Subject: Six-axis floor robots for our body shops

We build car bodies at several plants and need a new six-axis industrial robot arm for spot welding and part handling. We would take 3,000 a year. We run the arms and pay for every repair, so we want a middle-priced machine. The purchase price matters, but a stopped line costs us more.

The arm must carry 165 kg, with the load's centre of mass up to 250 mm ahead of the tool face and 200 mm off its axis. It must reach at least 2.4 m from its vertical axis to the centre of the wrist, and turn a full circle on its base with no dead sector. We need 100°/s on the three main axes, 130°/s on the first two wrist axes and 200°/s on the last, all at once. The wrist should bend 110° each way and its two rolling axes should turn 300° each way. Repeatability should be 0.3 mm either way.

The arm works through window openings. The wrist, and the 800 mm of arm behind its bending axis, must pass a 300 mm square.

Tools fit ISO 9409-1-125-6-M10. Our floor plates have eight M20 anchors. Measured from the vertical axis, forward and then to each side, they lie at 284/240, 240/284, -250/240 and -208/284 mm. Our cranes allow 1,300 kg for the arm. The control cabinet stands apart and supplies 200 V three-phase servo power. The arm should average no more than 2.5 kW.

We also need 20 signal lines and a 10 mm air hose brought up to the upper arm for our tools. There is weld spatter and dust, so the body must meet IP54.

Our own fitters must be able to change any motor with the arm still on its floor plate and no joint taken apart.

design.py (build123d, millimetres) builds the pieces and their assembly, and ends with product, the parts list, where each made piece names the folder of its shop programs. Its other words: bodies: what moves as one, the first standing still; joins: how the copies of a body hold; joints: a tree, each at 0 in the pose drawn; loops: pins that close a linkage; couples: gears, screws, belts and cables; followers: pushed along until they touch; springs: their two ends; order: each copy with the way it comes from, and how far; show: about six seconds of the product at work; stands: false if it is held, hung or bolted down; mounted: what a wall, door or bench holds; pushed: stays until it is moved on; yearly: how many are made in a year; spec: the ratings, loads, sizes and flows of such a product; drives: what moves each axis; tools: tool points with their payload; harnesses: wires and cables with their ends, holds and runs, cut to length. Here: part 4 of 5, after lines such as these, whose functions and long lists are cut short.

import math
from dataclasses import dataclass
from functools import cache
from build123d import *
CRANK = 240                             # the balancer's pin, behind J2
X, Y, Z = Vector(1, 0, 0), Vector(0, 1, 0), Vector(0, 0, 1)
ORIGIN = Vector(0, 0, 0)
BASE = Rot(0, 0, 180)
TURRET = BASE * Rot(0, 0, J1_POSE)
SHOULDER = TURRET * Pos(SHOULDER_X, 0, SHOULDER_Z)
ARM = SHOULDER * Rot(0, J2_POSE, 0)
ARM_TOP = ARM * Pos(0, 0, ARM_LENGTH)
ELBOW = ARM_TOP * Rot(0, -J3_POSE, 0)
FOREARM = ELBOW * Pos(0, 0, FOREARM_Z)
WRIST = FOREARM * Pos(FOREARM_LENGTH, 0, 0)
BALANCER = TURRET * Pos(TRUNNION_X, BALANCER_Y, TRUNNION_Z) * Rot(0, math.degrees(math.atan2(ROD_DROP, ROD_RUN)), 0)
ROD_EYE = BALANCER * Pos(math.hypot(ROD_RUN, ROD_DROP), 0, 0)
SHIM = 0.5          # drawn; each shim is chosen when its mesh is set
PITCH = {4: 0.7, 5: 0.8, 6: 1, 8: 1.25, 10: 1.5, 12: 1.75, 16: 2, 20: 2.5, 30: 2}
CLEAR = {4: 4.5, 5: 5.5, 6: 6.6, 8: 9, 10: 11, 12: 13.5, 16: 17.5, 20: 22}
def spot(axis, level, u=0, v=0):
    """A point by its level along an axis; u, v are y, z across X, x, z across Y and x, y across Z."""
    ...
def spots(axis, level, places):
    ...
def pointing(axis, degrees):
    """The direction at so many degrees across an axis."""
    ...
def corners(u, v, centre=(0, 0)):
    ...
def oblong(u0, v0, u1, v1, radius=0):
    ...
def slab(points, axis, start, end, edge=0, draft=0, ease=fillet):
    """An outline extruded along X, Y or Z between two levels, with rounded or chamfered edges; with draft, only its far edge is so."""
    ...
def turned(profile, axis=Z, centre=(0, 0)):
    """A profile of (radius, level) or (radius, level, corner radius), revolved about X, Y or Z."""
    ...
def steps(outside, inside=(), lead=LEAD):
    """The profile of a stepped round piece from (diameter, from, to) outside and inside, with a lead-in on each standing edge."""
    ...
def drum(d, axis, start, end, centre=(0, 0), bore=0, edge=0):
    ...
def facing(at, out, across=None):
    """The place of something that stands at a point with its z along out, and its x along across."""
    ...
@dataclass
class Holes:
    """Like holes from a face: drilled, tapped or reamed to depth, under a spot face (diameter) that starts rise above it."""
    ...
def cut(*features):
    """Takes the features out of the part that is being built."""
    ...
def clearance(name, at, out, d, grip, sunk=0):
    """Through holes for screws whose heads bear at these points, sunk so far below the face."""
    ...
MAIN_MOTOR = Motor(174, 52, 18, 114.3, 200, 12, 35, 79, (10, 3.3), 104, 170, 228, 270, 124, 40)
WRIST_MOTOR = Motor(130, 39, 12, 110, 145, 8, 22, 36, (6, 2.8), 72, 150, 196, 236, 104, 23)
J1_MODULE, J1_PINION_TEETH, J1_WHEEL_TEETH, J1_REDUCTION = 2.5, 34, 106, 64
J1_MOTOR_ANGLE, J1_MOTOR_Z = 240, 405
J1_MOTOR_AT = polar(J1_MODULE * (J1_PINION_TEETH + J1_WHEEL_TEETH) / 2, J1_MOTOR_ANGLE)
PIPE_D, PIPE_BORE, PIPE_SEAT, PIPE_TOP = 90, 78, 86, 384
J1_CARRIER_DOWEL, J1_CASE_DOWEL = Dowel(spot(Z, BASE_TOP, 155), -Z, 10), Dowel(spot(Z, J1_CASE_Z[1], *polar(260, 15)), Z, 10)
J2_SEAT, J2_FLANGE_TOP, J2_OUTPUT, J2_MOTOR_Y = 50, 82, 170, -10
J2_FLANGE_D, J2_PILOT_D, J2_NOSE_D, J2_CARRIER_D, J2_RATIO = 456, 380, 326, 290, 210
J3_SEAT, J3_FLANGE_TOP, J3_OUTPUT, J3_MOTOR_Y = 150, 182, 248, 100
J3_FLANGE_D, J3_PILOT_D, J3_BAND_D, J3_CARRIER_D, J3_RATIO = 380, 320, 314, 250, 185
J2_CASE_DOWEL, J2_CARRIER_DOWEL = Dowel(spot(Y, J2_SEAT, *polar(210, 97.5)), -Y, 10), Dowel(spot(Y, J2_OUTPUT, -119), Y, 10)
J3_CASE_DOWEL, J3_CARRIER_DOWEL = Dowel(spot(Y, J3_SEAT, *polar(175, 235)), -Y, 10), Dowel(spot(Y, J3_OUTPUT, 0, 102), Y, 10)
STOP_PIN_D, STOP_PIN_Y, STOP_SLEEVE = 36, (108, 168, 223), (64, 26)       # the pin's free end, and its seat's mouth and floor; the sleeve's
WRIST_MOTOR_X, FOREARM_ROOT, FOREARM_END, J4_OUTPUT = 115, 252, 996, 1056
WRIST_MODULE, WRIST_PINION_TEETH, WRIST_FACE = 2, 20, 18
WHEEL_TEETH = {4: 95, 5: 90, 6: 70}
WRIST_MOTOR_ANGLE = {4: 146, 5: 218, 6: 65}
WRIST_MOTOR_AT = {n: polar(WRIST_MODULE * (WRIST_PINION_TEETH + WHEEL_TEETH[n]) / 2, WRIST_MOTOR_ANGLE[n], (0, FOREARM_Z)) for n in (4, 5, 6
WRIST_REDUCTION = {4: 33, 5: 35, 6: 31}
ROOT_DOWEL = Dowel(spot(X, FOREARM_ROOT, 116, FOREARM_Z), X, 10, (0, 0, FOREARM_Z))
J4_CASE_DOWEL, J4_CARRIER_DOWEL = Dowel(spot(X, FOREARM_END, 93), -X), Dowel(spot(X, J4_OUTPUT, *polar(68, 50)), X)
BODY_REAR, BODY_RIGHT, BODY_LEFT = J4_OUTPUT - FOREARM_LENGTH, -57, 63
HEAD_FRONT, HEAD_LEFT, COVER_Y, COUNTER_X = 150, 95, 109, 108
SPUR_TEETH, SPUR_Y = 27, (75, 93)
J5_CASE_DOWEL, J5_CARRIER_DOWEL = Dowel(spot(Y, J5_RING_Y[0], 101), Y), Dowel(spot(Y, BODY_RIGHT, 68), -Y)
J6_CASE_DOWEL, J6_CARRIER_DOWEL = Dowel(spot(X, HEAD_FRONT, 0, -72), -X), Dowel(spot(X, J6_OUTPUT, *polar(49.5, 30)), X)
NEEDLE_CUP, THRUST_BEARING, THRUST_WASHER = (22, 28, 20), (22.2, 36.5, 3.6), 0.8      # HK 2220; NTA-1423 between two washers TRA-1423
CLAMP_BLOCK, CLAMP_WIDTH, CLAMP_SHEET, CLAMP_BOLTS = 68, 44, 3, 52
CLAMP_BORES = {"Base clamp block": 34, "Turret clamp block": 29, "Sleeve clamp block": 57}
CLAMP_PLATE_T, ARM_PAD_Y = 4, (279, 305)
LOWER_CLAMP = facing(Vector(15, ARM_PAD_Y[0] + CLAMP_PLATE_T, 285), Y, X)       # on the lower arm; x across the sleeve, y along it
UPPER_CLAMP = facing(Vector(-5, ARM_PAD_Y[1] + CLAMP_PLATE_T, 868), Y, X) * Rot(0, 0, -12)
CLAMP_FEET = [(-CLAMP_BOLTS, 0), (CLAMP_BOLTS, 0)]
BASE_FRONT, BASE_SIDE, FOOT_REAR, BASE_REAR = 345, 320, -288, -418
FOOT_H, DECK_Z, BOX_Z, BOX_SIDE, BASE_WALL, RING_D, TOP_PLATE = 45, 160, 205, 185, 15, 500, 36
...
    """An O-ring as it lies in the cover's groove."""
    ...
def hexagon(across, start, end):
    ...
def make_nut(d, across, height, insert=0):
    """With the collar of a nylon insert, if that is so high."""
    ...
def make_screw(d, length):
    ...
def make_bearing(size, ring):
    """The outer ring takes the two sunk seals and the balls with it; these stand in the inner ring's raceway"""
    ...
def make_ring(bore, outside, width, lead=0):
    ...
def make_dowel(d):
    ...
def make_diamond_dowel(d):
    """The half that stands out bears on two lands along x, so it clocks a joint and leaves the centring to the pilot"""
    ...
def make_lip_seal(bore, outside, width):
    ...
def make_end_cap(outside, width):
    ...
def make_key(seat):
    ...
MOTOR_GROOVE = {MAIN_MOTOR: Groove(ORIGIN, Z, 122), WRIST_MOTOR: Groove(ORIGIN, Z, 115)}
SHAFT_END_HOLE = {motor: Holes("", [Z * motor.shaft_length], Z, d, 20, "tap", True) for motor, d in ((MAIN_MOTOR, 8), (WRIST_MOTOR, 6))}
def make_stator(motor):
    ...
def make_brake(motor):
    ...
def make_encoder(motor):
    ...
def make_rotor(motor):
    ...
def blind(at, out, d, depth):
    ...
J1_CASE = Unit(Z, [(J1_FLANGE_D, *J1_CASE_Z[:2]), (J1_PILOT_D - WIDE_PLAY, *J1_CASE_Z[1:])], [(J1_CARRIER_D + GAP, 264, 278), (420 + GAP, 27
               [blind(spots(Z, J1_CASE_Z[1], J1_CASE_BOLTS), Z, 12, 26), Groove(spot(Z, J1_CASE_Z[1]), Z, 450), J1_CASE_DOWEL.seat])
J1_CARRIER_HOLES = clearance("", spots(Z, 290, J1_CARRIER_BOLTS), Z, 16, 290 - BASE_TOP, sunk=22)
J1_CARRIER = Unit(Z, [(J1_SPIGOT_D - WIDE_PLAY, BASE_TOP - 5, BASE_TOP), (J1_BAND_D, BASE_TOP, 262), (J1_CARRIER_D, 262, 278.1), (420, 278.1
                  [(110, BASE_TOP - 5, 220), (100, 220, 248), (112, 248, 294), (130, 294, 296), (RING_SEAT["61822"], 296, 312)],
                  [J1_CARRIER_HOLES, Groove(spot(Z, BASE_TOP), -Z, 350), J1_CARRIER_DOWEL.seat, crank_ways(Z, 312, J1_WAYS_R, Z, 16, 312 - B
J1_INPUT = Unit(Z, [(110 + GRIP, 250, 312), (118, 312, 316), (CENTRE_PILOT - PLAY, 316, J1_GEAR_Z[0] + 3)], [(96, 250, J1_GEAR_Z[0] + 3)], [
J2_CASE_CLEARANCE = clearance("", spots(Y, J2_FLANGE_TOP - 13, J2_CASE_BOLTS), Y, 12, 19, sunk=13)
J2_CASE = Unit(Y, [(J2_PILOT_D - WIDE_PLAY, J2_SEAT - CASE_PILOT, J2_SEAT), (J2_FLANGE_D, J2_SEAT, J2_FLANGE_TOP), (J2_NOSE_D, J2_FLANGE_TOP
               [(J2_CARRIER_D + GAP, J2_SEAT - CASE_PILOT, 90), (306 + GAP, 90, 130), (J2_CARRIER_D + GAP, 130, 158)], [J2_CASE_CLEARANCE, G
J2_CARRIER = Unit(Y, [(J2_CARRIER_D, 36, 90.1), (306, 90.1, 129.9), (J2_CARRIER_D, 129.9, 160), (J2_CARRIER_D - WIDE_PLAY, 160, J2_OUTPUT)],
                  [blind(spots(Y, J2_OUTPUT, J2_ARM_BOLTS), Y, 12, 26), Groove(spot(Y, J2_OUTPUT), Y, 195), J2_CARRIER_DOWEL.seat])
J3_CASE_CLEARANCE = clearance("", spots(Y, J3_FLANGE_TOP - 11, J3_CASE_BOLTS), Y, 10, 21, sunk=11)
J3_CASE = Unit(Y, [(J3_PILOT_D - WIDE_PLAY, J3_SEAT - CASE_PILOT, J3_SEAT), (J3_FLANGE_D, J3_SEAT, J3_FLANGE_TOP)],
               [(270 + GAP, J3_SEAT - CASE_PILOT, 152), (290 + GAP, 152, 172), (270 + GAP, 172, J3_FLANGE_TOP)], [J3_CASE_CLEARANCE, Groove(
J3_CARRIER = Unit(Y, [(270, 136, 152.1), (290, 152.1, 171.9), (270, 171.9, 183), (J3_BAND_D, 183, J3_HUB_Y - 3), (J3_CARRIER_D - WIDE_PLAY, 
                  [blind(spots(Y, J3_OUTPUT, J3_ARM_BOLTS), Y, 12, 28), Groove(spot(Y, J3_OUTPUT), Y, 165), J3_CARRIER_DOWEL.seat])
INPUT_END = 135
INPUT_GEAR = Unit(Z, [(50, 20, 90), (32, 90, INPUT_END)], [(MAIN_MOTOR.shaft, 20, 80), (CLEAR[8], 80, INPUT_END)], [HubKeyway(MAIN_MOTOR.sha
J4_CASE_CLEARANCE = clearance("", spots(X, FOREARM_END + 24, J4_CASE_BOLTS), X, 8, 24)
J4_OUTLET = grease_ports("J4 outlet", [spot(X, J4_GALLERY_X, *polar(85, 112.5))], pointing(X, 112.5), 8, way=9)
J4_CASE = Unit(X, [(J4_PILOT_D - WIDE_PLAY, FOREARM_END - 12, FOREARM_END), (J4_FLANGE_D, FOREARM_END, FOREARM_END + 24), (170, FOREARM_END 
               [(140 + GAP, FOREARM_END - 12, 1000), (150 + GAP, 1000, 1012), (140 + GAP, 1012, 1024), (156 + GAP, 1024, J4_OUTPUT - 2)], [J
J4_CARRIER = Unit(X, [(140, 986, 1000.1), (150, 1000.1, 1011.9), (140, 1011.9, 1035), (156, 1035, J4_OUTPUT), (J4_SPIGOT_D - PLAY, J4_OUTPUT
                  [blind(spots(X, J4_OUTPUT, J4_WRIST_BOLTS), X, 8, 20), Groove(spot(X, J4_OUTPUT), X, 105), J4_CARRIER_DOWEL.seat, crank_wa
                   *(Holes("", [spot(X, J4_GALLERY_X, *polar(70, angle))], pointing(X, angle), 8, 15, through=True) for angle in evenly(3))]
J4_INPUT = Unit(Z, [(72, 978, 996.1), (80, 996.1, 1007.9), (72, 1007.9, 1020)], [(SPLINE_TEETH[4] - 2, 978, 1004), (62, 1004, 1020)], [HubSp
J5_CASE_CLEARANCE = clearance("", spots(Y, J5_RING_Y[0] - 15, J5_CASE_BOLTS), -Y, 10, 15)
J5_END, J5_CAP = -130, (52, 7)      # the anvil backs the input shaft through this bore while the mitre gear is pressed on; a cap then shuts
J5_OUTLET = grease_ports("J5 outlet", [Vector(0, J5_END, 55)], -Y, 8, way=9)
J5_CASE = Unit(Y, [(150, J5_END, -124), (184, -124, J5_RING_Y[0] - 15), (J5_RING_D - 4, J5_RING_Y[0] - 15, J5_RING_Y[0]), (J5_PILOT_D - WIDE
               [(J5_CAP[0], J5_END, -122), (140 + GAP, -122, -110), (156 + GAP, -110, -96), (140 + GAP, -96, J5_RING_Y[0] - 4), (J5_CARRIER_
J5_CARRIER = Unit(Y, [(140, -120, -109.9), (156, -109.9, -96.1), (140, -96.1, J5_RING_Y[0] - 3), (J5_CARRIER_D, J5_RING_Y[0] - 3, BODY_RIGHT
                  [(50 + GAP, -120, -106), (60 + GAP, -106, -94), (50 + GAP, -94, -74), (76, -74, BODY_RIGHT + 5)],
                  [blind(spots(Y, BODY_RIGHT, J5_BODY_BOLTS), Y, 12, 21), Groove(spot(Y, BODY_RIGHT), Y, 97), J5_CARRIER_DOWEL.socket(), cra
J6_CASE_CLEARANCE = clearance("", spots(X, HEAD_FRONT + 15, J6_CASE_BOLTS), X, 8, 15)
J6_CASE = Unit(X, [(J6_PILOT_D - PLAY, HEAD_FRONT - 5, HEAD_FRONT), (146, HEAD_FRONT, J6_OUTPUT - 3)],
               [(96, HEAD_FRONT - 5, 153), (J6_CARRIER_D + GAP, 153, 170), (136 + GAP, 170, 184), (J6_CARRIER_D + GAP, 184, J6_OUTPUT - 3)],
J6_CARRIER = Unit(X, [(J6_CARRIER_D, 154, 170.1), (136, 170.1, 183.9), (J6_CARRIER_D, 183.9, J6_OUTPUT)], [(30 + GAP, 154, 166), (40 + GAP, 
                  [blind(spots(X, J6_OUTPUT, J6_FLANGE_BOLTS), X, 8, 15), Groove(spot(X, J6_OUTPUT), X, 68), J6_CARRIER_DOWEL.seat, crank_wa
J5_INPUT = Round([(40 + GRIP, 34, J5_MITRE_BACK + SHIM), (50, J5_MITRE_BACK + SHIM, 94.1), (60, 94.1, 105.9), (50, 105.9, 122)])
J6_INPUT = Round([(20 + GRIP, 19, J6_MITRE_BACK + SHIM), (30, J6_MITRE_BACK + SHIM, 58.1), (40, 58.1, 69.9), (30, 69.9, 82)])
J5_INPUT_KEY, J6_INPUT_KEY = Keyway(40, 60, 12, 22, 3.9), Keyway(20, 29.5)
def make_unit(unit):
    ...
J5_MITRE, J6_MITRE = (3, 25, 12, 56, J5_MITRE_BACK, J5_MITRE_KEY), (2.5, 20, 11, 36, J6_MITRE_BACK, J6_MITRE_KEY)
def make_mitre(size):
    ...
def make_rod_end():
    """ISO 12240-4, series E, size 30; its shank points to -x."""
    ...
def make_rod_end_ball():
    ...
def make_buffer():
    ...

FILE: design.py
@cache
def make_clamp_block(bore, height=CLAMP_BLOCK, play=0.1):
    with BuildPart() as part:
        add(slab(oblong(-CLAMP_BLOCK / 2, 0, CLAMP_BLOCK / 2, height, 4), Y, -CLAMP_WIDTH / 2 - 1, CLAMP_WIDTH / 2 + 1))
        for side in (1, -1):        # lips on both sides of the strap
            add(slab(oblong(-CLAMP_BLOCK / 2 - 2.5, 0, CLAMP_BLOCK / 2 + 2.5, CLAMP_BLOCK + 2.5, 4), Y, side * (CLAMP_WIDTH / 2 + play), side * (CLAMP_WIDTH / 2 + 4)))
        add(drum(bore, Y, -CLAMP_WIDTH, CLAMP_WIDTH, (0, CLAMP_BLOCK / 2)), mode=Mode.SUBTRACT)
    return part.part


def make_glide_block():
    """A hard block for the same strap, with flared mouths."""
    with BuildPart() as part:
        add(make_clamp_block(GUIDE_BORE, STRAP_TOP - CLAMP_SHEET / 2, play=0.6))
        fillet([edge for edge in part.edges().filter_by(GeomType.CIRCLE) if edge.radius > 20], 5)
    return part.part


def make_set_screw(d, length):
    with BuildPart() as part:
        add(turned([(0, -length), (0.35 * d, -length), (d / 2, 0.15 * d - length), (d / 2, 0), (0, 0)]))
        add(hexagon(d / 2, -0.6 * d, 0), mode=Mode.SUBTRACT)
    return part.part


TIE_POST_H = 16


def make_tie_post():
    """A stud with an eye, through which a cable tie goes along x."""
    with BuildPart() as part:
        add([drum(6, Z, -8, 0), slab(oblong(-7, -9, 7, 9, 3), Z, 0, TIE_POST_H)])
        add(slab(oblong(-5, TIE_POST_H - 7, 5, TIE_POST_H - 3), X, -8, 8), mode=Mode.SUBTRACT)
    return part.part


SOCKET_FLANGE, INSERT_DEPTH = 6, 12     # with its flat seal


def make_socket(size):
    """A bulkhead housing with its lever and its cap; the insert goes through the panel."""
    (length, width, height), insert, across = size[:3], size[4] - 2, size[5] - 2
    with BuildPart() as part:
        add([slab(oblong(-length / 2, -width / 2, length / 2, width / 2, 5), Z, 0, SOCKET_FLANGE), slab(oblong(-insert / 2, -across / 2, insert / 2, across / 2, 3), Z, -INSERT_DEPTH, 0),
             slab(oblong(-insert / 2 - 5, 3 - width / 2, insert / 2 + 5, width / 2 - 3, 5), Z, SOCKET_FLANGE, height - 8),
             slab(oblong(-insert / 2 - 7, 1 - width / 2, insert / 2 + 7, width / 2 - 1, 6), Z, height - 8, height + 6, 4),
             slab(oblong(-insert / 2 + 6, -width / 2 - 4, insert / 2 - 6, width / 2 + 4, 2), Z, height - 14, height - 4)])
        cut(clearance("", spots(Z, SOCKET_FLANGE, socket_bolts(size, [(0, 0)])), Z, 4, SOCKET_FLANGE))
    return part.part


def make_air_coupling():
    with BuildPart() as part:
        add([slab(oblong(-24, -13, 24, 13, 8), Z, 0, SOCKET_FLANGE), turned(steps([(AIR_HOLE - 1, -INSERT_DEPTH, 0), (18, 0, 18), (24, 18, 34)]))])
        add(drum(7, Z, -INSERT_DEPTH, 34), mode=Mode.SUBTRACT)
        cut(clearance("", spots(Z, SOCKET_FLANGE, AIR_BOLTS), Z, 4, SOCKET_FLANGE))
    return part.part


CELL_D, CELL_LENGTH, BATTERY_FLANGE, BATTERY_LID = 34, 61, 9, 10      # IEC R20
CELLS_AT, LID_BOLTS = corners(18, 18), [(-47, 0), (47, 0)]
LID_HOLES = blind(spots(Z, BATTERY_FLANGE, LID_BOLTS), Z, 4, BATTERY_FLANGE)


def make_battery_box():
    floor = BATTERY_FLANGE - CELL_LENGTH
    with BuildPart() as part:
        add([slab(oblong(-60, -70, 60, 70, 6), Z, 0, BATTERY_FLANGE), slab(oblong(-40, -40, 40, 40, 10), Z, -CELL_LENGTH, 0)])
        add([drum(CELL_D + 1, Z, floor, BATTERY_FLANGE, at) for at in CELLS_AT], mode=Mode.SUBTRACT)
        cut(clearance("", spots(Z, BATTERY_FLANGE, [(u - BATTERY_X, v - BATTERY_Z) for u, v in BATTERY_BOLTS]), Z, 6, BATTERY_FLANGE), LID_HOLES)
    return part.part


def make_battery_lid():
    with BuildPart() as part:
        add(slab(oblong(-54, -52, 54, 52, 14), Z, 0, BATTERY_LID, 3, draft=3))
        cut(clearance("", spots(Z, BATTERY_LID - 2, LID_BOLTS), Z, 4, BATTERY_LID), Holes("", spots(Z, BATTERY_LID, LID_BOLTS), Z, 9, 2, through=True))
    return part.part


def make_nipple():
    with BuildPart() as part:
        add([turned(steps([(10, -5.5, 0), (5, 0, 7), (9, 7, 15)])), hexagon(11, 0, 4)])
    return part.part


def make_grease_plug():
    with BuildPart() as part:
        add(turned(steps([(10, -8, 0)])))
        add(hexagon(5, -4, 0), mode=Mode.SUBTRACT)
    return part.part


LABELS, LABEL_T = {"Name plate": (38, 38), "Witness plate": (28, 20)}, 0.5


def make_label(name):
    return make_plate(Plate(LABEL_T, [(u, v, 2) for u, v in corners(LABELS[name][0] / 2, LABELS[name][1] / 2)], []))


def make_zero_post():
    with BuildPart() as part:
        add([turned(steps([(12, -14, 0)])), hexagon(17, 0, 98)])
    return part.part


CELL = Round([(CELL_D, -CELL_LENGTH, -1.5), (9, -1.5, 0)])
CAN_PLUG = Round([(CAN_PLUG_D + 12, CAN_REAR - 8, CAN_REAR - 3.8), (CAN_PLUG_D + 1, CAN_REAR - 3.8, CAN_FLOOR + 0.5), (CAN_PLUG_D + 4, CAN_FLOOR + 0.5, CAN_FLOOR + 4)],      # a lip on each side of the wall
                 [(CAN_PLUG_D - 8, CAN_REAR - 4, CAN_FLOOR + 4)])
PIPE_GROMMET = Round([(PIPE_BORE + 1, -14, 0), (PIPE_SEAT - 1, 0, 4)], [(PIPE_BORE - 6, -14, 4)], 1.5)
# Split glands: the hole squeezes each by a sixth of its wall, so that its soft inserts close round and between the cores; each is drawn with one bore
GLAND_BORES, GLAND_TOP, GLAND_FLANGE = {"Pipe gland": 34, "User gland": 18}, PIPE_CAP.thickness + 4, GLAND_HOLE + 12
PIPE_GLAND = Round([(GLAND_FLANGE, -20, 0), (GLAND_HOLE + 5, 0, PIPE_CAP.thickness), (GLAND_FLANGE, PIPE_CAP.thickness, GLAND_TOP)], [(GLAND_BORES["Pipe gland"], -20, GLAND_TOP)], 1.5)
USER_GLAND = Round([(USER_ENTRY.d + 1.6, -18, 0), (USER_ENTRY.d + 6, 0, 4)], [(GLAND_BORES["User gland"], -18, 4)], 1)
ROOT_WASHER = Round([(24, 0, 2.5)], [(13, 0, 2.5)], 0)
END_WASHER = Round([(46, 0, 4)], [(CLEAR[8], 0, 4)])


# ================================================================ where everything stands
def point(frame, *at):
    return [round(v, 4) for v in (frame * Pos(*at)).position]


def way(frame, direction):
    return [round(v, 6) for v in (frame * Pos(direction)).position - frame.position]


# Motors: the stator's x is the way of its plugs, the rotor's x that of its key
MOTOR_SEAT = {1: (TURRET, spot(Z, J1_MOTOR_Z, *J1_MOTOR_AT), -Z, X), 2: (SHOULDER, spot(Y, J2_MOTOR_Y), Y, -Z), 3: (ELBOW, spot(Y, J3_MOTOR_Y), Y, -X),
              **{n: (ELBOW, spot(X, WRIST_MOTOR_X, *WRIST_MOTOR_AT[n]), X, plugs) for n, plugs in ((4, -Y), (5, Y), (6, -Z))}}
MOTOR = {n: MAIN_MOTOR if n < 4 else WRIST_MOTOR for n in MOTOR_SEAT}
SHAFT_PHASE = {4: 0, 5: 180, 6: 180 / J6_MITRE[1]}
KEY_WAY = {1: pointing(Z, meshing(0, J1_WHEEL_TEETH, J1_PINION_TEETH, J1_MOTOR_ANGLE)), 2: X, 3: X,
           **{n: pointing(X, meshing(SHAFT_PHASE[n], WHEEL_TEETH[n], WRIST_PINION_TEETH, WRIST_MOTOR_ANGLE[n])) for n in (4, 5, 6)}}
STATOR = {n: frame * facing(at, shaft, plugs) for n, (frame, at, shaft, plugs) in MOTOR_SEAT.items()}
ROTOR = {n: frame * facing(at, shaft, KEY_WAY[n]) for n, (frame, at, shaft, _) in MOTOR_SEAT.items()}
SHAFT = {n: FOREARM * facing(ORIGIN, X, pointing(X, phase)) for n, phase in SHAFT_PHASE.items()}
WRIST_SHAFT = {n: WRIST * facing(ORIGIN, X, pointing(X, SHAFT_PHASE[n])) for n in (5, 6)}
REARWARD = Rot(180, 0, 0)
J5_INPUT_AT = WRIST * facing(ORIGIN, -Y, X)
J6_INPUT_AT = WRIST * facing(spot(X, COUNTER_X), X, pointing(X, SHAFT_PHASE[6]))
CROSS, IDLER, COUNTER = (WRIST * facing(spot(Y, 0, *at), Y, X) for at in ((0, 0), IDLER_AT, COUNTER_AT))
TOOL = WRIST * facing(ORIGIN, X, Y)
ALONG_CAN, ALONG_ROD = BALANCER * facing(ORIGIN, X, Y), ROD_EYE * facing(ORIGIN, X, Y)
TRUNNION_PINS = [TURRET * facing(spot(Y, y, *TRUNNION_AT), out, X) for y, out in TRUNNION_FACES]
ROD_PIN_AT = ARM * facing(spot(Y, 0, -CRANK, 0), Y)
ROD_BUSHES = [ALONG_CAN * Pos(0, 0, PLATE_FRONT), ALONG_CAN * Pos(0, 0, PLATE_BOSS[1]) * REARWARD]
STOP_PIN_PLACE, STOP_SCREW = ARM * facing(spot(Y, 0, *STOP_PIN_AT), Y), (8, 20)
STOP_PADS = [BASE * facing(Vector(STOP_X, side * STOP_POCKET.length / 2, STOP_PARTING), -Y * side, X) for side in (-1, 1)]
NAME_PLATE_AT, WITNESS_PLATE_AT = WRIST * facing(NAME_PAD, -Z, X), ARM * Pos(0, J2_BOLT_Y, DISH_PAD_Z) * Rot(DISH_PAD_DRAFT, 0, 0) * facing(Y * 33, -Z, X)
END_WASHERS = [ROTOR[1] * Pos(0, 0, J1_PINION_END), ROD_PIN_AT * Pos(0, 0, LUG_Y[0]) * REARWARD]

USER_PANEL_AT = ELBOW * facing(spot(X, ELBOW_FRONT), X, Y)
BASE_PANEL_AT = BASE * facing(spot(X, BASE_REAR, 0, PANEL_Z), -X, -Y)
BATTERY_AT = BASE * facing(spot(Y, BASE_SIDE, BATTERY_X, BATTERY_Z), Y, X)
CLAMPS = [(BASE * BASE_CLAMP, "base", 0), (TURRET * TURRET_CLAMP, "turret", 0), (TURRET * BRACKET_CLAMP, "turret", 0),
          (ARM * LOWER_CLAMP, "lower arm", CLAMP_PLATE_T), (ARM * UPPER_CLAMP, "lower arm", CLAMP_PLATE_T), (ELBOW * ELBOW_CLAMP, "elbow", 0)]     # place, body, plate under it
CLAMP_BLOCKS = ["Base clamp block-1", "Turret clamp block-1", *(f"Sleeve clamp block-{n}" for n in (1, 2, 3, 4))]
NIPPLES = [(inlet[1].places(frame)[0], body) for frame, body, inlets in ((TURRET, "turret", TURRET_INLETS), (ELBOW, "elbow", ELBOW_INLETS), (FOREARM, "elbow", [J4_INLET]), (BALANCER, "balancer can", [ROD_INLET]))
           for inlet in inlets]
PORTS = [(BASE, "base", [J1_OUTLET]), (TURRET, "turret", [TURRET_VENT]), (ARM, "lower arm", ARM_OUTLETS), (ELBOW, "elbow", [ELBOW_OUTLET]), (FOREARM, "elbow", [J4_OUTLET]),
         (WRIST, "wrist", [J5_INLET]), (WRIST, "head", [J5_OUTLET, J6_INLET, COVER_PORTS]), (TOOL, "flange", [J6_OUTLET]),
         *((place, "turret", [TRUNNION_PORT]) for place in TRUNNION_PINS)]      # in the wrist and the pins, a nipple takes a plug's place for filling
GREASE_PLUGS = [(place, body) for frame, body, ports in PORTS for _, thread in ports for place in thread.places(frame)]
TIE_POSTS = [TURRET * facing(TURRET_TIE.at[0], Z, pointing(Z, 45)), *(ELBOW * facing(hole.at[0], hole.out, Z) for hole in ELBOW_TIES)]      # the cables run along their y
CLAMP_PLATES = [ARM * LOWER_CLAMP * Rot(180, 0, 0), ARM * UPPER_CLAMP * Pos(0, 0, -CLAMP_PLATE_T)]

# Bearings: place, then the body and the seat of the inner ring and of the outer ring
BEARING_SEATS = {
    "61822": [(TURRET * Pos(0, 0, CENTRE_BEARING_Z[0]), "centre gear", "J1 reducer input-1", "base", "J1 reducer carrier-1"),
              (TURRET * Pos(0, 0, CENTRE_BEARING_Z[1]), "centre gear", "Centre gear-1", "turret", "Turret-1")],
    "61907": [(SHAFT[6] * Pos(0, 0, 140), "J6 shaft", "J6 wheel-1", "elbow", "Elbow housing-1"), (SHAFT[6] * Pos(0, 0, 178), "J6 shaft", "J6 wheel-1", "J5 shaft", "J5 wheel-1"),
              *((ROTOR[n] * Pos(0, 0, start), f"J{n} rotor", f"J{n} pinion-1", "elbow", "Elbow housing-1") for n, (_, start, _) in PINION_SEAT.items())],
    "61912": [(SHAFT[5] * Pos(0, 0, 198), "J5 shaft", "J5 wheel-1", "J4 shaft", "J4 wheel-1")],
    "61915": [(SHAFT[4] * Pos(0, 0, 244), "J4 shaft", "J4 wheel-1", "elbow", "Forearm-1")],
    "6308": [(WRIST_SHAFT[5] * Pos(0, 0, x), "J5 shaft", "J5 pinion shaft-1", "wrist", "Wrist body-1") for x in J5_BEARING_X],
    "61805": [(WRIST_SHAFT[6] * Pos(0, 0, J6_TAIL_X), "J6 shaft", "J6 pinion shaft-1", "J5 shaft", "J5 pinion shaft-1")],
    "6007": [(CROSS * Pos(0, 0, BODY_BEARING_Y), "cross shaft", "Spur shaft-1", "wrist", "Wrist body-1"), (COUNTER * Pos(0, 0, BODY_BEARING_Y), "counter shaft", "Spur shaft-2", "head", "Wrist head-1")],
    "61904": [(CROSS * Pos(0, 0, HEAD_LEFT), "cross shaft", "Spur shaft-1", "head", "Head cover-1"), (COUNTER * Pos(0, 0, HEAD_LEFT), "counter shaft", "Spur shaft-2", "head", "Head cover-1"),
              *((IDLER * Pos(0, 0, y), "head", "Idler pin-1", "idler", "Idler gear-1") for y in (SPUR_Y[0], SPUR_Y[0] + 9))]}

# O-rings: the frame of the part that has the groove, and its body
O_RINGS = {"J1 case O-ring": (J1_CASE.grooves[0], [(TURRET, "turret")]), "J1 carrier O-ring": (J1_CARRIER.grooves[0], [(BASE, "base")]),
           "J2 case O-ring": (J2_CASE.grooves[0], [(SHOULDER, "turret")]), "J2 carrier O-ring": (J2_CARRIER.grooves[0], [(ARM, "lower arm")]),
           "J3 case O-ring": (J3_CASE.grooves[0], [(ELBOW, "elbow")]), "J3 carrier O-ring": (J3_CARRIER.grooves[0], [(ARM_TOP, "lower arm")]),
           "J4 case O-ring": (J4_CASE.grooves[0], [(FOREARM, "elbow")]), "J4 carrier O-ring": (J4_CARRIER.grooves[0], [(FOREARM, "wrist")]),
           "J5 carrier O-ring": (J5_CARRIER.grooves[0], [(WRIST, "wrist")]), "J6 case O-ring": (J6_CASE.grooves[0], [(WRIST, "head")]),
           "J6 carrier O-ring": (J6_CARRIER.grooves[0], [(WRIST, "flange")]), "Pipe cap O-ring": (CAP_GROOVE, [(TURRET, "turret")]),
           "Forearm O-ring": (ROOT_GROOVE, [(FOREARM, "elbow")]),
           "Main motor O-ring": (MOTOR_GROOVE[MAIN_MOTOR], [(STATOR[1], "turret"), (STATOR[2], "turret"), (STATOR[3], "elbow")]),
           "Wrist motor O-ring": (MOTOR_GROOVE[WRIST_MOTOR], [(STATOR[n], "elbow") for n in (4, 5, 6)])}

KEYS = [(WRIST_SHAFT[6] * J6_MITRE_KEY.place, "J6 shaft"), *((frame * seat.place, body) for frame, body in ((CROSS, "cross shaft"), (COUNTER, "counter shaft")) for seat in SPUR_KEYS),
        (J6_INPUT_AT * J6_INPUT_KEY.place, "J6 input")]
J5_KEYS = [(WRIST_SHAFT[5] * J5_MITRE_KEY.place, "J5 shaft"), (J5_INPUT_AT * J5_INPUT_KEY.place, "J5 input")]

# Shims and the idler's support ring: bore, outside, thickness; places and bodies
SHIMS = {"J5 mitre shim": ((40, 50, SHIM), [(frame * Pos(0, 0, J5_MITRE_BACK), body) for frame, body in ((WRIST_SHAFT[5] * REARWARD, "J5 shaft"), (J5_INPUT_AT, "J5 input"))]),
         "J6 mitre shim": ((20, 28, SHIM), [(frame * Pos(0, 0, J6_MITRE_BACK), body) for frame, body in ((CROSS, "cross shaft"), (COUNTER, "counter shaft"), (J6_INPUT_AT, "J6 input"))]),
         "Thrust shim": ((22, 35, SHIM), [(WRIST_SHAFT[6] * Pos(0, 0, THRUST_X - SHIM), "J5 shaft")]),
         "Tail shim": ((30, 37, SHIM), [(WRIST_SHAFT[6] * Pos(0, 0, TAIL_SHIM_X), "J5 shaft")]),
         "Cover shim": ((26, 37, SHIM), [(frame * Pos(0, 0, HEAD_LEFT + COVER_SEAT - SHIM), "head") for frame in (CROSS, COUNTER)]),
         "Idler support ring": ((20, 28, HEAD_LEFT - SPUR_Y[1]), [(IDLER * Pos(0, 0, SPUR_Y[1]), "head")])}

# Dowels: place, body, and the piece that each is pressed into
DOWELS = {name: [(frame * dowel.place, body, holder) for frame, dowel, body, holder in seats] for name, seats in {
    "Cover dowel": [(WRIST, COVER_DOWELS[0], "head", "Wrist head-1")],
    "Dowel": [(WRIST, COVER_DOWELS[1], "head", "Wrist head-1"),
              (FOREARM, J4_CASE_DOWEL, "elbow", "J4 reducer case-1"), (FOREARM, J4_CARRIER_DOWEL, "wrist", "J4 reducer carrier-1"),
              (WRIST, J5_CASE_DOWEL, "head", "J5 reducer case-1"), (WRIST, J5_CARRIER_DOWEL, "wrist", "Wrist body-1"),
              (WRIST, J6_CASE_DOWEL, "head", "J6 reducer case-1"), (WRIST, J6_CARRIER_DOWEL, "flange", "J6 reducer carrier-1")],
    "Link dowel": [(BASE, J1_CARRIER_DOWEL, "base", "J1 reducer carrier-1"), (TURRET, J1_CASE_DOWEL, "turret", "J1 reducer case-1"),
                   (SHOULDER, J2_CASE_DOWEL, "turret", "J2 reducer case-1"), (ARM, J2_CARRIER_DOWEL, "lower arm", "J2 reducer carrier-1"),
                   (ELBOW, J3_CASE_DOWEL, "elbow", "J3 reducer case-1"), (ARM_TOP, J3_CARRIER_DOWEL, "lower arm", "J3 reducer carrier-1"), (ELBOW, ROOT_DOWEL, "elbow", "Elbow housing-1")]}.items()}


def standing(frame, places, level):
    return [frame * Pos(u, v, level) for u, v, *_ in places]


# Cap screws, class 12.9, all set with thread lock: thread, length, body, places
SCREWS = {
    "J1 carrier screw": (16, 100, "base", J1_CARRIER_HOLES.places(BASE)),
    "Centre gear screw": (8, 20, "centre gear", CENTRE_HOLES.places(TURRET)),
    "J1 case screw": (12, 40, "turret", [TURRET * Pos(at) for at in J1_CASE_SEATS.at]),
    "Pipe cap screw": (6, 12, "turret", CAP_HOLES.places(TURRET, PIPE_CAP.thickness)),
    "J1 motor screw": (12, 35, "turret", J1_MOTOR_HOLES.places(TURRET, MAIN_MOTOR.flange)),
    "J1 pinion screw": (8, 20, "J1 rotor", [END_WASHERS[0] * Pos(0, 0, 4)]),
    "J2 case screw": (12, 40, "turret", J2_CASE_CLEARANCE.places(SHOULDER)),
    "J2 arm screw": (12, 55, "lower arm", J2_ARM_HOLES.places(ARM)),
    "J2 motor screw": (12, 35, "turret", J2_MOTOR_HOLES.places(TURRET, MAIN_MOTOR.flange)),
    "J2 input screw": (8, 70, "J2 rotor", [ROTOR[2] * Pos(0, 0, INPUT_END)]),
    "J3 case screw": (10, 35, "elbow", J3_CASE_CLEARANCE.places(ELBOW)),
    "J3 arm screw": (12, 55, "lower arm", J3_ARM_HOLES.places(ARM)),
    "J3 motor screw": (12, 35, "elbow", J3_MOTOR_HOLES.places(ELBOW, MAIN_MOTOR.flange)),
    "J3 input screw": (8, 70, "J3 rotor", [ROTOR[3] * Pos(0, 0, INPUT_END)]),
    "Wrist motor screw": (8, 25, "elbow", [place for holes in WRIST_MOTOR_HOLES.values() for place in holes.places(ELBOW, WRIST_MOTOR.flange)]),
    **{f"J{n} pinion screw": (6, PINION_CUT[n].end - 30, f"J{n} rotor", [ROTOR[n] * Pos(0, 0, PINION_CUT[n].end - PINION_SINK)]) for n in (4, 5, 6)},
    "Forearm screw": (12, 40, "elbow", ROOT_CLEARANCE.places(FOREARM, ROOT_WASHER.outside[0][2])),
    "J4 case screw": (8, 40, "elbow", J4_CASE_CLEARANCE.places(FOREARM)),
    "Wrist screw": (8, 50, "wrist", WRIST_CLEARANCE.places(WRIST)),
    "J5 carrier screw": (12, 35, "wrist", BODY_CLEARANCE.places(WRIST)),
    "J5 case screw": (10, 30, "head", J5_CASE_CLEARANCE.places(WRIST)),
    "J6 case screw": (8, 25, "head", J6_CASE_CLEARANCE.places(WRIST)),
    "Flange screw": (8, 20, "flange", FLANGE_HOLES.places(TOOL)),
    "Head cover screw": (6, 16, "head", COVER_HOLES.places(WRIST)),
    "Balancer plate screw": (12, 40, "balancer can", PLATE_HOLES.places(BALANCER)),
    "Piston screw": (20, 60, "balancer rod", [ALONG_ROD * Pos(0, 0, PISTON_Z[0]) * REARWARD]),
    "Trunnion screw": (6, 16, "turret", [place for pin in TRUNNION_PINS for place in TRUNNION_PIN_HOLES.places(pin)]),
    "Rod pin screw": (8, 20, "lower arm", [END_WASHERS[1] * Pos(0, 0, 4)]),
    "Arm cover screw": (8, 12, "lower arm", ARM_COVER_HOLES.places(ARM, ARM_COVER.thickness)),
    "Clamp plate screw": (6, 12, "lower arm", ARM_CLAMP_HOLES[1].places(ARM, CLAMP_PLATE_T)),
    "Arm clamp screw": (6, 16, "lower arm", [place for frame, _, _ in CLAMPS[3:5] for place in standing(frame, CLAMP_FEET, CLAMP_SHEET)]),
    "Stop plate screw": (10, 30, "base", STOP_HOLES.places(BASE, STOP_PLATE_T)),
    "Earth screw": (6, 10, "base", EARTH_HOLE.places(BASE, 1)),
    "Bottom plate screw": (6, 12, "base", FLOOR_HOLES.places(BASE, BOTTOM_PLATE.thickness)),
    "Base clamp screw": (6, 12, "base", standing(CLAMPS[0][0], CLAMP_FEET, CLAMP_SHEET)),
    "Guide screw": (6, 12, "base", GUIDE_HOLES.places(BASE, CLAMP_SHEET)),
    "Turret clamp screw": (6, 10, "turret", standing(CLAMPS[1][0], CLAMP_FEET, CLAMP_SHEET)),
    "Bracket clamp screw": (6, 16, "turret", standing(CLAMPS[2][0], CLAMP_FEET, CLAMP_SHEET)),
    "Elbow clamp screw": (6, 10, "elbow", standing(CLAMPS[5][0], CLAMP_FEET, CLAMP_SHEET)),
    "Turret bracket screw": (8, 16, "turret", BRACKET_HOLES.places(TURRET, TURRET_BRACKET.thickness)),
    "Elbow bracket screw": (8, 16, "elbow", ELBOW_BRACKET_HOLES.places(ELBOW, ELBOW_BRACKET.thickness)),
    "Side cover screw": (6, 10, "elbow", DUCT_HOLES.places(ELBOW, SIDE_COVER.thickness)),
    "User panel screw": (6, 12, "elbow", USER_HOLES.places(ELBOW, USER_PANEL.thickness)),
    "User socket screw": (4, 10, "elbow", standing(USER_PANEL_AT, USER_PANEL.taps, USER_PANEL.thickness + SOCKET_FLANGE)),
    "Base panel screw": (6, 12, "base", PANEL_HOLES.places(BASE, BASE_PANEL.thickness)),
    "Base socket screw": (4, 10, "base", standing(BASE_PANEL_AT, BASE_PANEL.taps, BASE_PANEL.thickness + SOCKET_FLANGE)),
    "Battery box screw": (6, 20, "base", BATTERY_HOLES.places(BASE, BATTERY_FLANGE)),
    "Battery lid screw": (4, 16, "base", standing(BATTERY_AT, LID_BOLTS, BATTERY_FLANGE + BATTERY_LID - 2))}


def each(places, piece):
    return [place * piece for place in places]


def screws(name):
    d, length, _, places = SCREWS[name]
    return each(places, make_screw(d, length))


def rings(size, ring):
    return each([seat[0] for seat in BEARING_SEATS[size]], make_bearing(size, ring))


def shims(name):
    (bore, outside, thickness), seats = SHIMS[name]
    return each([place for place, _ in seats], make_ring(bore + 0.1, outside - 0.1, thickness))


def dowels(name, piece):
    return each([place for place, _, _ in DOWELS[name]], piece)


def o_rings(name):
    groove, seats = O_RINGS[name]
    return each([frame * groove.place for frame, _ in seats], make_o_ring(groove.bore, groove.cord))


if __name__ == "__main__":
    MAIN, SMALL = (1, 2, 3), (4, 5, 6)
    assembly = Compound(children=[
        BASE * make_base(),  # Base-1
        TURRET * make_turret(),  # Turret-1
        ARM * make_lower_arm(),  # Lower arm-1
        ELBOW * make_elbow_housing(),  # Elbow housing-1
        FOREARM * make_forearm(),  # Forearm-1
        WRIST * make_wrist_body(),  # Wrist body-1
        WRIST * make_wrist_head(),  # Wrist head-1
        WRIST * make_head_cover(),  # Head cover-1
        WRIST * COVER_GROOVE.place * make_cover_seal(),  # Cover seal-1
        TOOL * make_tool_flange(),  # Tool flange-1
        BALANCER * make_balancer_can(),  # Balancer can-1
        BALANCER * make_balancer_plate(),  # Balancer plate-1
        *each(ROD_BUSHES, make_rod_bush()),  # Rod bush
        *each([place * Pos(0, 0, ROD_BUSH.inside[1][1]) for place in ROD_BUSHES], make_lip_seal(*WIPER)),  # Rod wiper
        ALONG_CAN * make_round(CAN_PLUG),  # Can plug-1
        ALONG_CAN * Pos(0, 0, SPRING_SEATS["outer"]) * make_outer_spring(),  # Outer spring-1
        ALONG_CAN * Pos(0, 0, SPRING_SEATS["middle"]) * make_middle_spring(),  # Middle spring-1
        ALONG_CAN * Pos(0, 0, SPRING_SEATS["inner"]) * make_inner_spring(),  # Inner spring-1
        ALONG_ROD * make_piston(),  # Piston-1
        ALONG_ROD * make_balancer_rod(),  # Balancer rod-1
        ROD_EYE * make_rod_end(),  # Rod end-1
        ROD_EYE * make_rod_end_ball(),  # Rod end ball-1
        ALONG_ROD * Pos(0, 0, ROD_ENDS[1]) * make_nut(EYE_THREAD, 46, 15),  # Rod end nut-1
        ROD_PIN_AT * make_rod_pin(),  # Rod pin-1
        *each([BALANCER * facing(out * CAN_BOSS, out) for out in (Y, -Y)], make_trunnion_bush()),  # Trunnion bush
        *each(TRUNNION_PINS, make_trunnion_pin()),  # Trunnion pin
        *each([TURRET * FRONT_BUFFER, TURRET * REAR_BUFFER], make_buffer()),  # Buffer
        STOP_PIN_PLACE * make_stop_pin(),  # Stop pin-1
        STOP_PIN_PLACE * Pos(0, 0, STOP_PIN_Y[0]) * make_stop_sleeve(),  # Stop sleeve-1
        ARM * facing(STOP_SCREW_AT - X * (STOP_GROOVE.d / 2 + STOP_SCREW[1]), -X) * make_set_screw(*STOP_SCREW),  # Stop pin screw-1
        *each(STOP_PADS, make_stop_pad()),  # Stop pad
        BASE * Pos(STOP_X, STOP_Y[0]) * make_stop_post(),  # Stop post-1
        BASE * Pos(0, 0, BOX_Z) * make_stop_plate(),  # Stop plate-1
        *each([STATOR[n] for n in MAIN], make_stator(MAIN_MOTOR)),  # Main motor stator
        *each([STATOR[n] for n in MAIN], make_brake(MAIN_MOTOR)),  # Main motor brake
        *each([STATOR[n] for n in MAIN], make_encoder(MAIN_MOTOR)),  # Main motor encoder
        *each([ROTOR[n] for n in MAIN], make_rotor(MAIN_MOTOR)),  # Main motor rotor
        *each([STATOR[n] for n in SMALL], make_stator(WRIST_MOTOR)),  # Wrist motor stator
        *each([STATOR[n] for n in SMALL], make_brake(WRIST_MOTOR)),  # Wrist motor brake
        *each([STATOR[n] for n in SMALL], make_encoder(WRIST_MOTOR)),  # Wrist motor encoder
        *each([ROTOR[n] for n in SMALL], make_rotor(WRIST_MOTOR)),  # Wrist motor rotor
        TURRET * make_unit(J1_CASE),  # J1 reducer case-1
        BASE * make_unit(J1_CARRIER),  # J1 reducer carrier-1
        TURRET * make_unit(J1_INPUT),  # J1 reducer input-1
        SHOULDER * make_unit(J2_CASE),  # J2 reducer case-1
        ARM * make_unit(J2_CARRIER),  # J2 reducer carrier-1
        ROTOR[2] * make_unit(INPUT_GEAR),  # J2 reducer input-1
        ELBOW * make_unit(J3_CASE),  # J3 reducer case-1
        ARM_TOP * make_unit(J3_CARRIER),  # J3 reducer carrier-1
        ROTOR[3] * make_unit(INPUT_GEAR),  # J3 reducer input-1
        FOREARM * make_unit(J4_CASE),  # J4 reducer case-1
        FOREARM * make_unit(J4_CARRIER),  # J4 reducer carrier-1
        SHAFT[4] * make_unit(J4_INPUT),  # J4 reducer input-1
        WRIST * make_unit(J5_CASE),  # J5 reducer case-1
        WRIST * make_unit(J5_CARRIER),  # J5 reducer carrier-1
        J5_INPUT_AT * make_round(J5_INPUT, J5_INPUT_KEY),  # J5 reducer input-1
        WRIST * make_unit(J6_CASE),  # J6 reducer case-1
        WRIST * make_unit(J6_CARRIER),  # J6 reducer carrier-1
        J6_INPUT_AT * make_round(J6_INPUT, J6_INPUT_KEY),  # J6 reducer input-1
        BASE * make_cable_pipe(),  # Cable pipe-1
        BASE * Pos(0, 0, CABLE_PIPE.inside[0][1]) * REARWARD * make_round(PIPE_GROMMET),  # Pipe grommet-1
        TURRET * Pos(0, 0, CAP_Z) * make_pipe_cap(),  # Pipe cap-1
        TURRET * Pos(0, 0, CAP_Z) * make_round(PIPE_GLAND),  # Pipe gland-1
        ELBOW * ENTRY_AT * make_round(USER_GLAND),  # User gland-1
        *each([BASE * Pos(0, 0, 220) * REARWARD, TURRET * Pos(0, 0, 368)], make_lip_seal(PIPE_D, 110, 12)),  # Pipe seal

        *each([CROSS * Pos(0, 0, BODY_LEFT - 7), CROSS * Pos(0, 0, HEAD_FLOOR) * REARWARD], make_lip_seal(40, 62, 7)),  # Cross shaft seal
        SHAFT[4] * Pos(0, 0, J4_WALL[1]) * REARWARD * make_lip_seal(*J4_SEAL),  # J4 shaft seal-1
        WRIST * facing(Y * J5_END, Y) * make_end_cap(*J5_CAP),  # J5 end cap-1
        TURRET * make_centre_gear(),  # Centre gear-1
        ROTOR[1] * make_j1_pinion(),  # J1 pinion-1
        *each(END_WASHERS, make_round(END_WASHER)),  # End washer
        ROTOR[4] * make_j4_pinion(),  # J4 pinion-1
        ROTOR[5] * make_j5_pinion(),  # J5 pinion-1
        ROTOR[6] * make_j6_pinion(),  # J6 pinion-1
        SHAFT[4] * make_j4_wheel(),  # J4 wheel-1
        SHAFT[5] * make_j5_wheel(),  # J5 wheel-1
        SHAFT[6] * make_j6_wheel(),  # J6 wheel-1
        SHAFT[4] * make_j4_shaft(),  # J4 shaft-1
        SHAFT[5] * make_j5_shaft(),  # J5 shaft-1
        SHAFT[6] * make_j6_shaft(),  # J6 shaft-1
        SHAFT[5] * make_j5_steady_ring(),  # J5 steady ring-1
        SHAFT[6] * make_j6_steady_ring(),  # J6 steady ring-1
        WRIST_SHAFT[5] * make_j5_pinion_shaft(),  # J5 pinion shaft-1
        WRIST_SHAFT[6] * make_j6_pinion_shaft(),  # J6 pinion shaft-1
        WRIST_SHAFT[5] * make_bearing_spacer(),  # Bearing spacer-1
        WRIST_SHAFT[5] * make_bearing_sleeve(),  # Bearing sleeve-1
        *each([WRIST_SHAFT[5] * REARWARD, J5_INPUT_AT], make_mitre(J5_MITRE)),  # J5 mitre gear
        *each([WRIST_SHAFT[6] * REARWARD, CROSS, COUNTER, J6_INPUT_AT], make_mitre(J6_MITRE)),  # J6 mitre gear
        *each([CROSS, COUNTER], make_spur_shaft()),  # Spur shaft
        *each([CROSS, COUNTER], make_spur_gear()),  # Spur gear
        IDLER * make_idler_gear(),  # Idler gear-1
        IDLER * make_idler_pin(),  # Idler pin-1
        *each([place for place, _ in KEYS], make_key(J6_MITRE_KEY)),  # Key
        *each([place for place, _ in J5_KEYS], make_key(J5_MITRE_KEY)),  # J5 mitre key
        *dowels("Cover dowel", make_dowel(6)),  # Cover dowel
        *dowels("Dowel", make_diamond_dowel(6)),  # Dowel
        *dowels("Link dowel", make_diamond_dowel(10)),  # Link dowel
        *shims("J5 mitre shim"),  # J5 mitre shim
        *shims("J6 mitre shim"),  # J6 mitre shim
        *shims("Thrust shim"),  # Thrust shim
        *shims("Tail shim"),  # Tail shim
        *shims("Cover shim"),  # Cover shim
        *shims("Idler support ring"),  # Idler support ring
        WRIST_SHAFT[6] * Pos(0, 0, NEEDLE_X) * make_ring(NEEDLE_CUP[0] + 0.02, *NEEDLE_CUP[1:], 0.5),  # Needle bearing-1
        WRIST_SHAFT[6] * Pos(0, 0, THRUST_X) * make_ring(*THRUST_BEARING[:2], THRUST_BEARING[2] - THRUST_WASHER),  # Thrust bearing cage-1
        WRIST_SHAFT[6] * Pos(0, 0, -J6_MITRE_BACK - THRUST_WASHER) * make_ring(*THRUST_BEARING[:2], THRUST_WASHER),  # Thrust bearing washer-1
        *each([*(place for place, _, _ in CLAMPS), *(BASE * place for place in GUIDES)], make_clamp_strap()),  # Clamp strap
        *each([BASE * place for place in GUIDES], make_glide_block()),  # Glide block
        CLAMPS[0][0] * make_clamp_block(CLAMP_BORES["Base clamp block"]),  # Base clamp block-1
        CLAMPS[1][0] * make_clamp_block(CLAMP_BORES["Turret clamp block"]),  # Turret clamp block-1
        *each([place for place, _, _ in CLAMPS[2:]], make_clamp_block(CLAMP_BORES["Sleeve clamp block"])),  # Sleeve clamp block
        *each(CLAMP_PLATES, make_clamp_plate()),  # Clamp plate
        ARM * facing(spot(Y, ARM_COVER_Y, 0, ARM_COVER_Z), Y, X) * make_arm_cover(),  # Arm cover-1
        TURRET * facing(spot(Y, CHEEK_OUT, 0, BRACKET_Z), Y, X) * make_turret_bracket(),  # Turret bracket-1
        ELBOW * facing(spot(Y, ELBOW_LEFT + 8), Y, X) * make_elbow_bracket(),  # Elbow bracket-1
        ELBOW * facing(spot(Y, DUCT_Y), Y, X) * make_side_cover(),  # Side cover-1
        ELBOW * USER_SEAT.floor * make_user_gasket(),  # User gasket-1
        USER_PANEL_AT * make_user_panel(),  # User panel-1
        *each(standing(USER_PANEL_AT, USER_SOCKETS, USER_PANEL.thickness), make_socket(SMALL_SOCKET)),  # User socket
        BASE * Pos(0, 0, FLOOR_Z - BOTTOM_PLATE.thickness) * make_bottom_plate(),  # Bottom plate-1
        BASE * PANEL_SEAT.floor * make_base_gasket(),  # Base gasket-1
        BASE_PANEL_AT * make_base_panel(),  # Base panel-1
        *each(standing(BASE_PANEL_AT, BASE_SOCKETS, BASE_PANEL.thickness), make_socket(LARGE_SOCKET)),  # Base socket
        *each([BASE_PANEL_AT * Pos(*BASE_AIR, BASE_PANEL.thickness), USER_PANEL_AT * Pos(*USER_AIR, USER_PANEL.thickness)], make_air_coupling()),  # Air coupling
        BASE * BATTERY_SEAT.floor * make_battery_gasket(),  # Battery gasket-1
        BATTERY_AT * make_battery_box(),  # Battery box-1
        BATTERY_AT * Pos(0, 0, BATTERY_FLANGE) * make_battery_lid(),  # Battery lid-1
        *each(standing(BATTERY_AT, CELLS_AT, BATTERY_FLANGE), make_round(CELL)),  # Cell
        *each([place for place, _ in NIPPLES], make_nipple()),  # Grease nipple
        *each([place for place, _ in GREASE_PLUGS], make_grease_plug()),  # Grease plug
        *each(DECK_HOLES.places(BASE), make_grease_plug()),  # Deck plug
        *each(ROOT_CLEARANCE.places(FOREARM), make_round(ROOT_WASHER)),  # Forearm washer
        *each([place * REARWARD for place in standing(CLAMPS[2][0], CLAMP_FEET, -TURRET_BRACKET.thickness)], make_nut(6, 10, 5.2, 1.8)),  # Bracket clamp nut
        *each(TIE_POSTS, make_tie_post()),  # Tie post
        POST_HOLE.places(BASE)[0] * make_zero_post(),  # Zero post-1
        NAME_PLATE_AT * make_label("Name plate"),  # Name plate-1
        WITNESS_PLATE_AT * make_label("Witness plate"),  # Witness plate-1
        *rings("61822", "inner"),  # Bearing 61822 inner ring
        *rings("61822", "outer"),  # Bearing 61822 outer ring
        *rings("61907", "inner"),  # Bearing 61907 inner ring
        *rings("61907", "outer"),  # Bearing 61907 outer ring
        *rings("61912", "inner"),  # Bearing 61912 inner ring
        *rings("61912", "outer"),  # Bearing 61912 outer ring
        *rings("61915", "inner"),  # Bearing 61915 inner ring
        *rings("61915", "outer"),  # Bearing 61915 outer ring
        *rings("6308", "inner"),  # Bearing 6308 inner ring
        *rings("6308", "outer"),  # Bearing 6308 outer ring
        *rings("61805", "inner"),  # Bearing 61805 inner ring
        *rings("61805", "outer"),  # Bearing 61805 outer ring
        *rings("6007", "inner"),  # Bearing 6007 inner ring
        *rings("6007", "outer"),  # Bearing 6007 outer ring
        *rings("61904", "inner"),  # Bearing 61904 inner ring
        *rings("61904", "outer"),  # Bearing 61904 outer ring
        *o_rings("J1 case O-ring"),  # J1 case O-ring
        *o_rings("J1 carrier O-ring"),  # J1 carrier O-ring
        *o_rings("J2 case O-ring"),  # J2 case O-ring
        *o_rings("J2 carrier O-ring"),  # J2 carrier O-ring
        *o_rings("J3 case O-ring"),  # J3 case O-ring
        *o_rings("J3 carrier O-ring"),  # J3 carrier O-ring
        *o_rings("J4 case O-ring"),  # J4 case O-ring
        *o_rings("J4 carrier O-ring"),  # J4 carrier O-ring
        *o_rings("J5 carrier O-ring"),  # J5 carrier O-ring
        *o_rings("J6 case O-ring"),  # J6 case O-ring
        *o_rings("J6 carrier O-ring"),  # J6 carrier O-ring
        *o_rings("Pipe cap O-ring"),  # Pipe cap O-ring
        *o_rings("Forearm O-ring"),  # Forearm O-ring
        *o_rings("Main motor O-ring"),  # Main motor O-ring
        *o_rings("Wrist motor O-ring"),  # Wrist motor O-ring
        *screws("J1 carrier screw"),  # J1 carrier screw
        *screws("Centre gear screw"),  # Centre gear screw
        *screws("J1 case screw"),  # J1 case screw
        *screws("Pipe cap screw"),  # Pipe cap screw
        *screws("J1 motor screw"),  # J1 motor screw
        *screws("J1 pinion screw"),  # J1 pinion screw
        *screws("J2 case screw"),  # J2 case screw
        *screws("J2 arm screw"),  # J2 arm screw
        *screws("J2 motor screw"),  # J2 motor screw
        *screws("J2 input screw"),  # J2 input screw
        *screws("J3 case screw"),  # J3 case screw
        *screws("J3 arm screw"),  # J3 arm screw
        *screws("J3 motor screw"),  # J3 motor screw
        *screws("J3 input screw"),  # J3 input screw
        *screws("Wrist motor screw"),  # Wrist motor screw
        *screws("J4 pinion screw"),  # J4 pinion screw
        *screws("J5 pinion screw"),  # J5 pinion screw
        *screws("J6 pinion screw"),  # J6 pinion screw
        *screws("Forearm screw"),  # Forearm screw
        *screws("J4 case screw"),  # J4 case screw
        *screws("Wrist screw"),  # Wrist screw
        *screws("J5 carrier screw"),  # J5 carrier screw
        *screws("J5 case screw"),  # J5 case screw
        *screws("J6 case screw"),  # J6 case screw
        *screws("Flange screw"),  # Flange screw
        *screws("Head cover screw"),  # Head cover screw
        *screws("Balancer plate screw"),  # Balancer plate screw
        *screws("Piston screw"),  # Piston screw
        *screws("Trunnion screw"),  # Trunnion screw
        *screws("Rod pin screw"),  # Rod pin screw
        *screws("Arm cover screw"),  # Arm cover screw
        *screws("Clamp plate screw"),  # Clamp plate screw
        *screws("Arm clamp screw"),  # Arm clamp screw
        *screws("Stop plate screw"),  # Stop plate screw
        *screws("Earth screw"),  # Earth screw
        *screws("Bottom plate screw"),  # Bottom plate screw
        *screws("Base clamp screw"),  # Base clamp screw
        *screws("Guide screw"),  # Guide screw
        *screws("Turret clamp screw"),  # Turret clamp screw
        *screws("Bracket clamp screw"),  # Bracket clamp screw
        *screws("Elbow clamp screw"),  # Elbow clamp screw
        *screws("Turret bracket screw"),  # Turret bracket screw
        *screws("Elbow bracket screw"),  # Elbow bracket screw
        *screws("Side cover screw"),  # Side cover screw
        *screws("User panel screw"),  # User panel screw
        *screws("User socket screw"),  # User socket screw
        *screws("Base panel screw"),  # Base panel screw
        *screws("Base socket screw"),  # Base socket screw
        *screws("Battery box screw"),  # Battery box screw
        *screws("Battery lid screw"),  # Battery lid screw
    ])


# ================================================================ the product
YELLOW, DARK, BLACK = "#f5cf0a paint", "#3a3a41 paint", "#18161a paint"
IRON, GEAR_STEEL, SHAFT_STEEL, MILD_STEEL, SHEET = "ductile iron", "case-hardening steel 16MnCr5", "alloy steel 42CrMo4", "structural steel S355", "mild steel S235"


def threads_of(*features):
    return [thread for feature in features if hasattr(feature, "threads") for thread in feature.threads()]


def made(name, material, finish, *features):
    return {name: {"folder": name.lower().replace(" ", "_"), "material": material, "finish": finish, **({"threads": threads_of(*features)} if features else {})}}


def bought(name, what, finish, material="steel", grams=None, threads=()):
    return {name: {"bought": what, "finish": finish, "material": material, **({"grams": grams} if grams else {}), **({"threads": threads} if threads else {})}}


def stud(d, start, end, fine=0):
    return [{"male": True, "d": d, "pitch": fine or PITCH[d], "from": start, "to": end}]


def motor_pieces(name, what, motor, grams):
    return {**bought(f"{name} stator", what, BLACK, "aluminium", grams[0]), **bought(f"{name} rotor", what, "steel", "steel", grams[1], SHAFT_END_HOLE[motor].threads()),
            **bought(f"{name} brake", what, BLACK, "steel", grams[2]), **bought(f"{name} encoder", what, "#b3161b plastic", "plastic", grams[3])}


def reducer_pieces(axis, what, case_finish, units, grams):
    parts = zip(("case", "carrier", "input"), (case_finish, "blackened steel", "steel"), units, grams)
    return {name: piece for part, finish, unit, mass in parts for name, piece in bought(f"J{axis} reducer {part}", what, finish, "steel", mass, threads_of(unit)).items()}


def copies(name, *numbers):
    """The copies of a piece with these numbers, or all of a screw's."""
    return [f"{name}-{n}" for n in numbers or range(1, len(SCREWS[name][3]) + 1)]


def bearing(size, number):
    return [f"Bearing {size} {ring} ring-{number}" for ring in ("inner", "outer")]


def motor(axis, parts=("stator", "brake", "encoder", "rotor")):
    return [f"{'Main' if axis < 4 else 'Wrist'} motor {part}-{(axis - 1) % 3 + 1}" for part in parts]


def reducer(axis, parts=("case", "carrier", "input")):
    return [f"J{axis} reducer {part}-1" for part in parts]


ROD_END = "rod end ISO 12240-4 E 30, M30x2, maintenance-free, PTFE-fabric liner, sealed, dynamic rating 160 kN or more"
THRUST_UNIT = "needle thrust bearing NTA-1423 with two washers TRA-1423"
PAINTED_SCREWS = {"J2 case screw": YELLOW, "J3 case screw": YELLOW, "J1 case screw": YELLOW, "Battery lid screw": "zinc steel"}
PIECES = {
    **made("Base", "cast iron", DARK, *BASE_ABOVE, *BASE_JIG),
    **made("Turret", IRON, YELLOW, *TURRET_ABOVE, *TURRET_LEFT, *TURRET_RIGHT, *TURRET_JIG),
    **made("Lower arm", IRON, YELLOW, *ARM_JIG),
    **made("Elbow housing", IRON, YELLOW, *ELBOW_LEFT_CUTS, *ELBOW_RIGHT_CUTS, *ELBOW_FRONT_CUTS, *ELBOW_REAR_CUTS, *ELBOW_JIG),
    **made("Forearm", "aluminium A356", YELLOW, *FOREARM_FRONT, *FOREARM_JIG),       # A356-T6, heat-treated before it is milled
    **made("Wrist body", IRON, YELLOW, *BODY_JIG),
    **made("Wrist head", IRON, YELLOW, *HEAD_RIGHT_CUTS, *HEAD_LEFT_CUTS, *HEAD_FRONT_CUTS, *HEAD_JIG),
    **made("Head cover", "aluminium 6061-T6", YELLOW, *COVER_PORTS),
    **made("Tool flange", "steel C45", "blackened steel", *TOOL_HOLES, *J6_OUTLET),
    **made("Balancer can", IRON, YELLOW, CAN_HOLES, CAN_VENTS),
    **made("Balancer plate", IRON, YELLOW, *PLATE_JIG),
    **made("Piston", "steel C45", "blackened steel"),
    **made("Balancer rod", "hardened shaft steel", "chrome", *ROD_HOLES),
    **made("Rod bush", "phosphor bronze", "bronze"), **made("Trunnion bush", "phosphor bronze", "bronze"),
    **made("Rod pin", SHAFT_STEEL, "blackened steel", ROD_PIN_HOLE), **made("Trunnion pin", SHAFT_STEEL, "blackened steel", *TRUNNION_PORT),
    **made("Outer spring", "spring steel", "blackened steel"), **made("Middle spring", "spring steel", "blackened steel"), **made("Inner spring", "spring steel", "blackened steel"),
    **made("Cable pipe", "steel C45", "blackened steel"),
    **{name: piece for gear in ("Centre gear", "J1 pinion", "J4 pinion", "J5 pinion", "J6 pinion", "J4 wheel", "J5 wheel", "J6 wheel", "Spur gear", "Idler gear", "J6 pinion shaft") for name, piece in made(gear, GEAR_STEEL, "steel").items()},
    **{name: piece for shaft in ("J4 shaft", "J5 shaft", "J6 shaft", "J5 pinion shaft", "Spur shaft", "Idler pin") for name, piece in made(shaft, SHAFT_STEEL, "steel").items()},
    **made("Bearing spacer", "steel C45", "steel"),
    **made("Clamp strap", SHEET, YELLOW), **made("Clamp plate", SHEET, YELLOW), **made("Arm cover", SHEET, YELLOW), **made("Side cover", SHEET, YELLOW),
    **made("Turret bracket", SHEET, YELLOW), **made("Elbow bracket", SHEET, YELLOW, ELBOW_BRACKET),
    **made("User panel", SHEET, YELLOW, USER_PANEL), **made("Base panel", SHEET, DARK, BASE_PANEL), **made("Bottom plate", SHEET, DARK),
    **made("Stop plate", MILD_STEEL, DARK), **made("Stop post", MILD_STEEL, "blackened steel"),
    **made("J5 steady ring", "phosphor bronze", "bronze"), **made("J6 steady ring", "phosphor bronze", "bronze"),
    **made("Bearing sleeve", "steel C45", "steel"), **made("Stop pin", MILD_STEEL, "blackened steel"), **made("Pipe cap", SHEET, YELLOW),
    **made("Stop sleeve", "TPU", "black rubber"), **made("Stop pad", "TPU", "black rubber"),       # 95 Shore A
    **{name: piece for gasket in GASKETS for name, piece in made(gasket, "foam", "black rubber").items()},     # closed-cell EPDM
    **motor_pieces("Main motor", "AC servo motor 5.5 kW, 30 N m, 4000 rpm, 200 V, with 50 N m brake and absolute encoder", MAIN_MOTOR, (17000, 9000, 5500, 500)),
    **motor_pieces("Wrist motor", "AC servo motor 2.5 kW, 12 N m, 4000 rpm, 200 V, with 12 N m brake and absolute encoder", WRIST_MOTOR, (7500, 4000, 2500, 400)),
    **reducer_pieces(1, f"hollow cycloidal reducer {J1_REDUCTION}:1, 4900 N m, with main bearings", YELLOW, (J1_CASE, J1_CARRIER, J1_INPUT), (32000, 98000, 2300)),
    **reducer_pieces(2, f"cycloidal reducer {J2_RATIO}:1, 5000 N m, with main bearings", YELLOW, (J2_CASE, J2_CARRIER, INPUT_GEAR), (30000, 42000, 800)),

    **reducer_pieces(3, f"cycloidal reducer {J3_RATIO}:1, 4400 N m, with main bearings", YELLOW, (J3_CASE, J3_CARRIER, INPUT_GEAR), (14000, 33000, 800)),
    **reducer_pieces(4, f"hollow cycloidal reducer {WRIST_REDUCTION[4]}:1, 1200 N m, with main bearings", "blackened steel", (J4_CASE, J4_CARRIER, J4_INPUT), (4300, 6300, 500)),
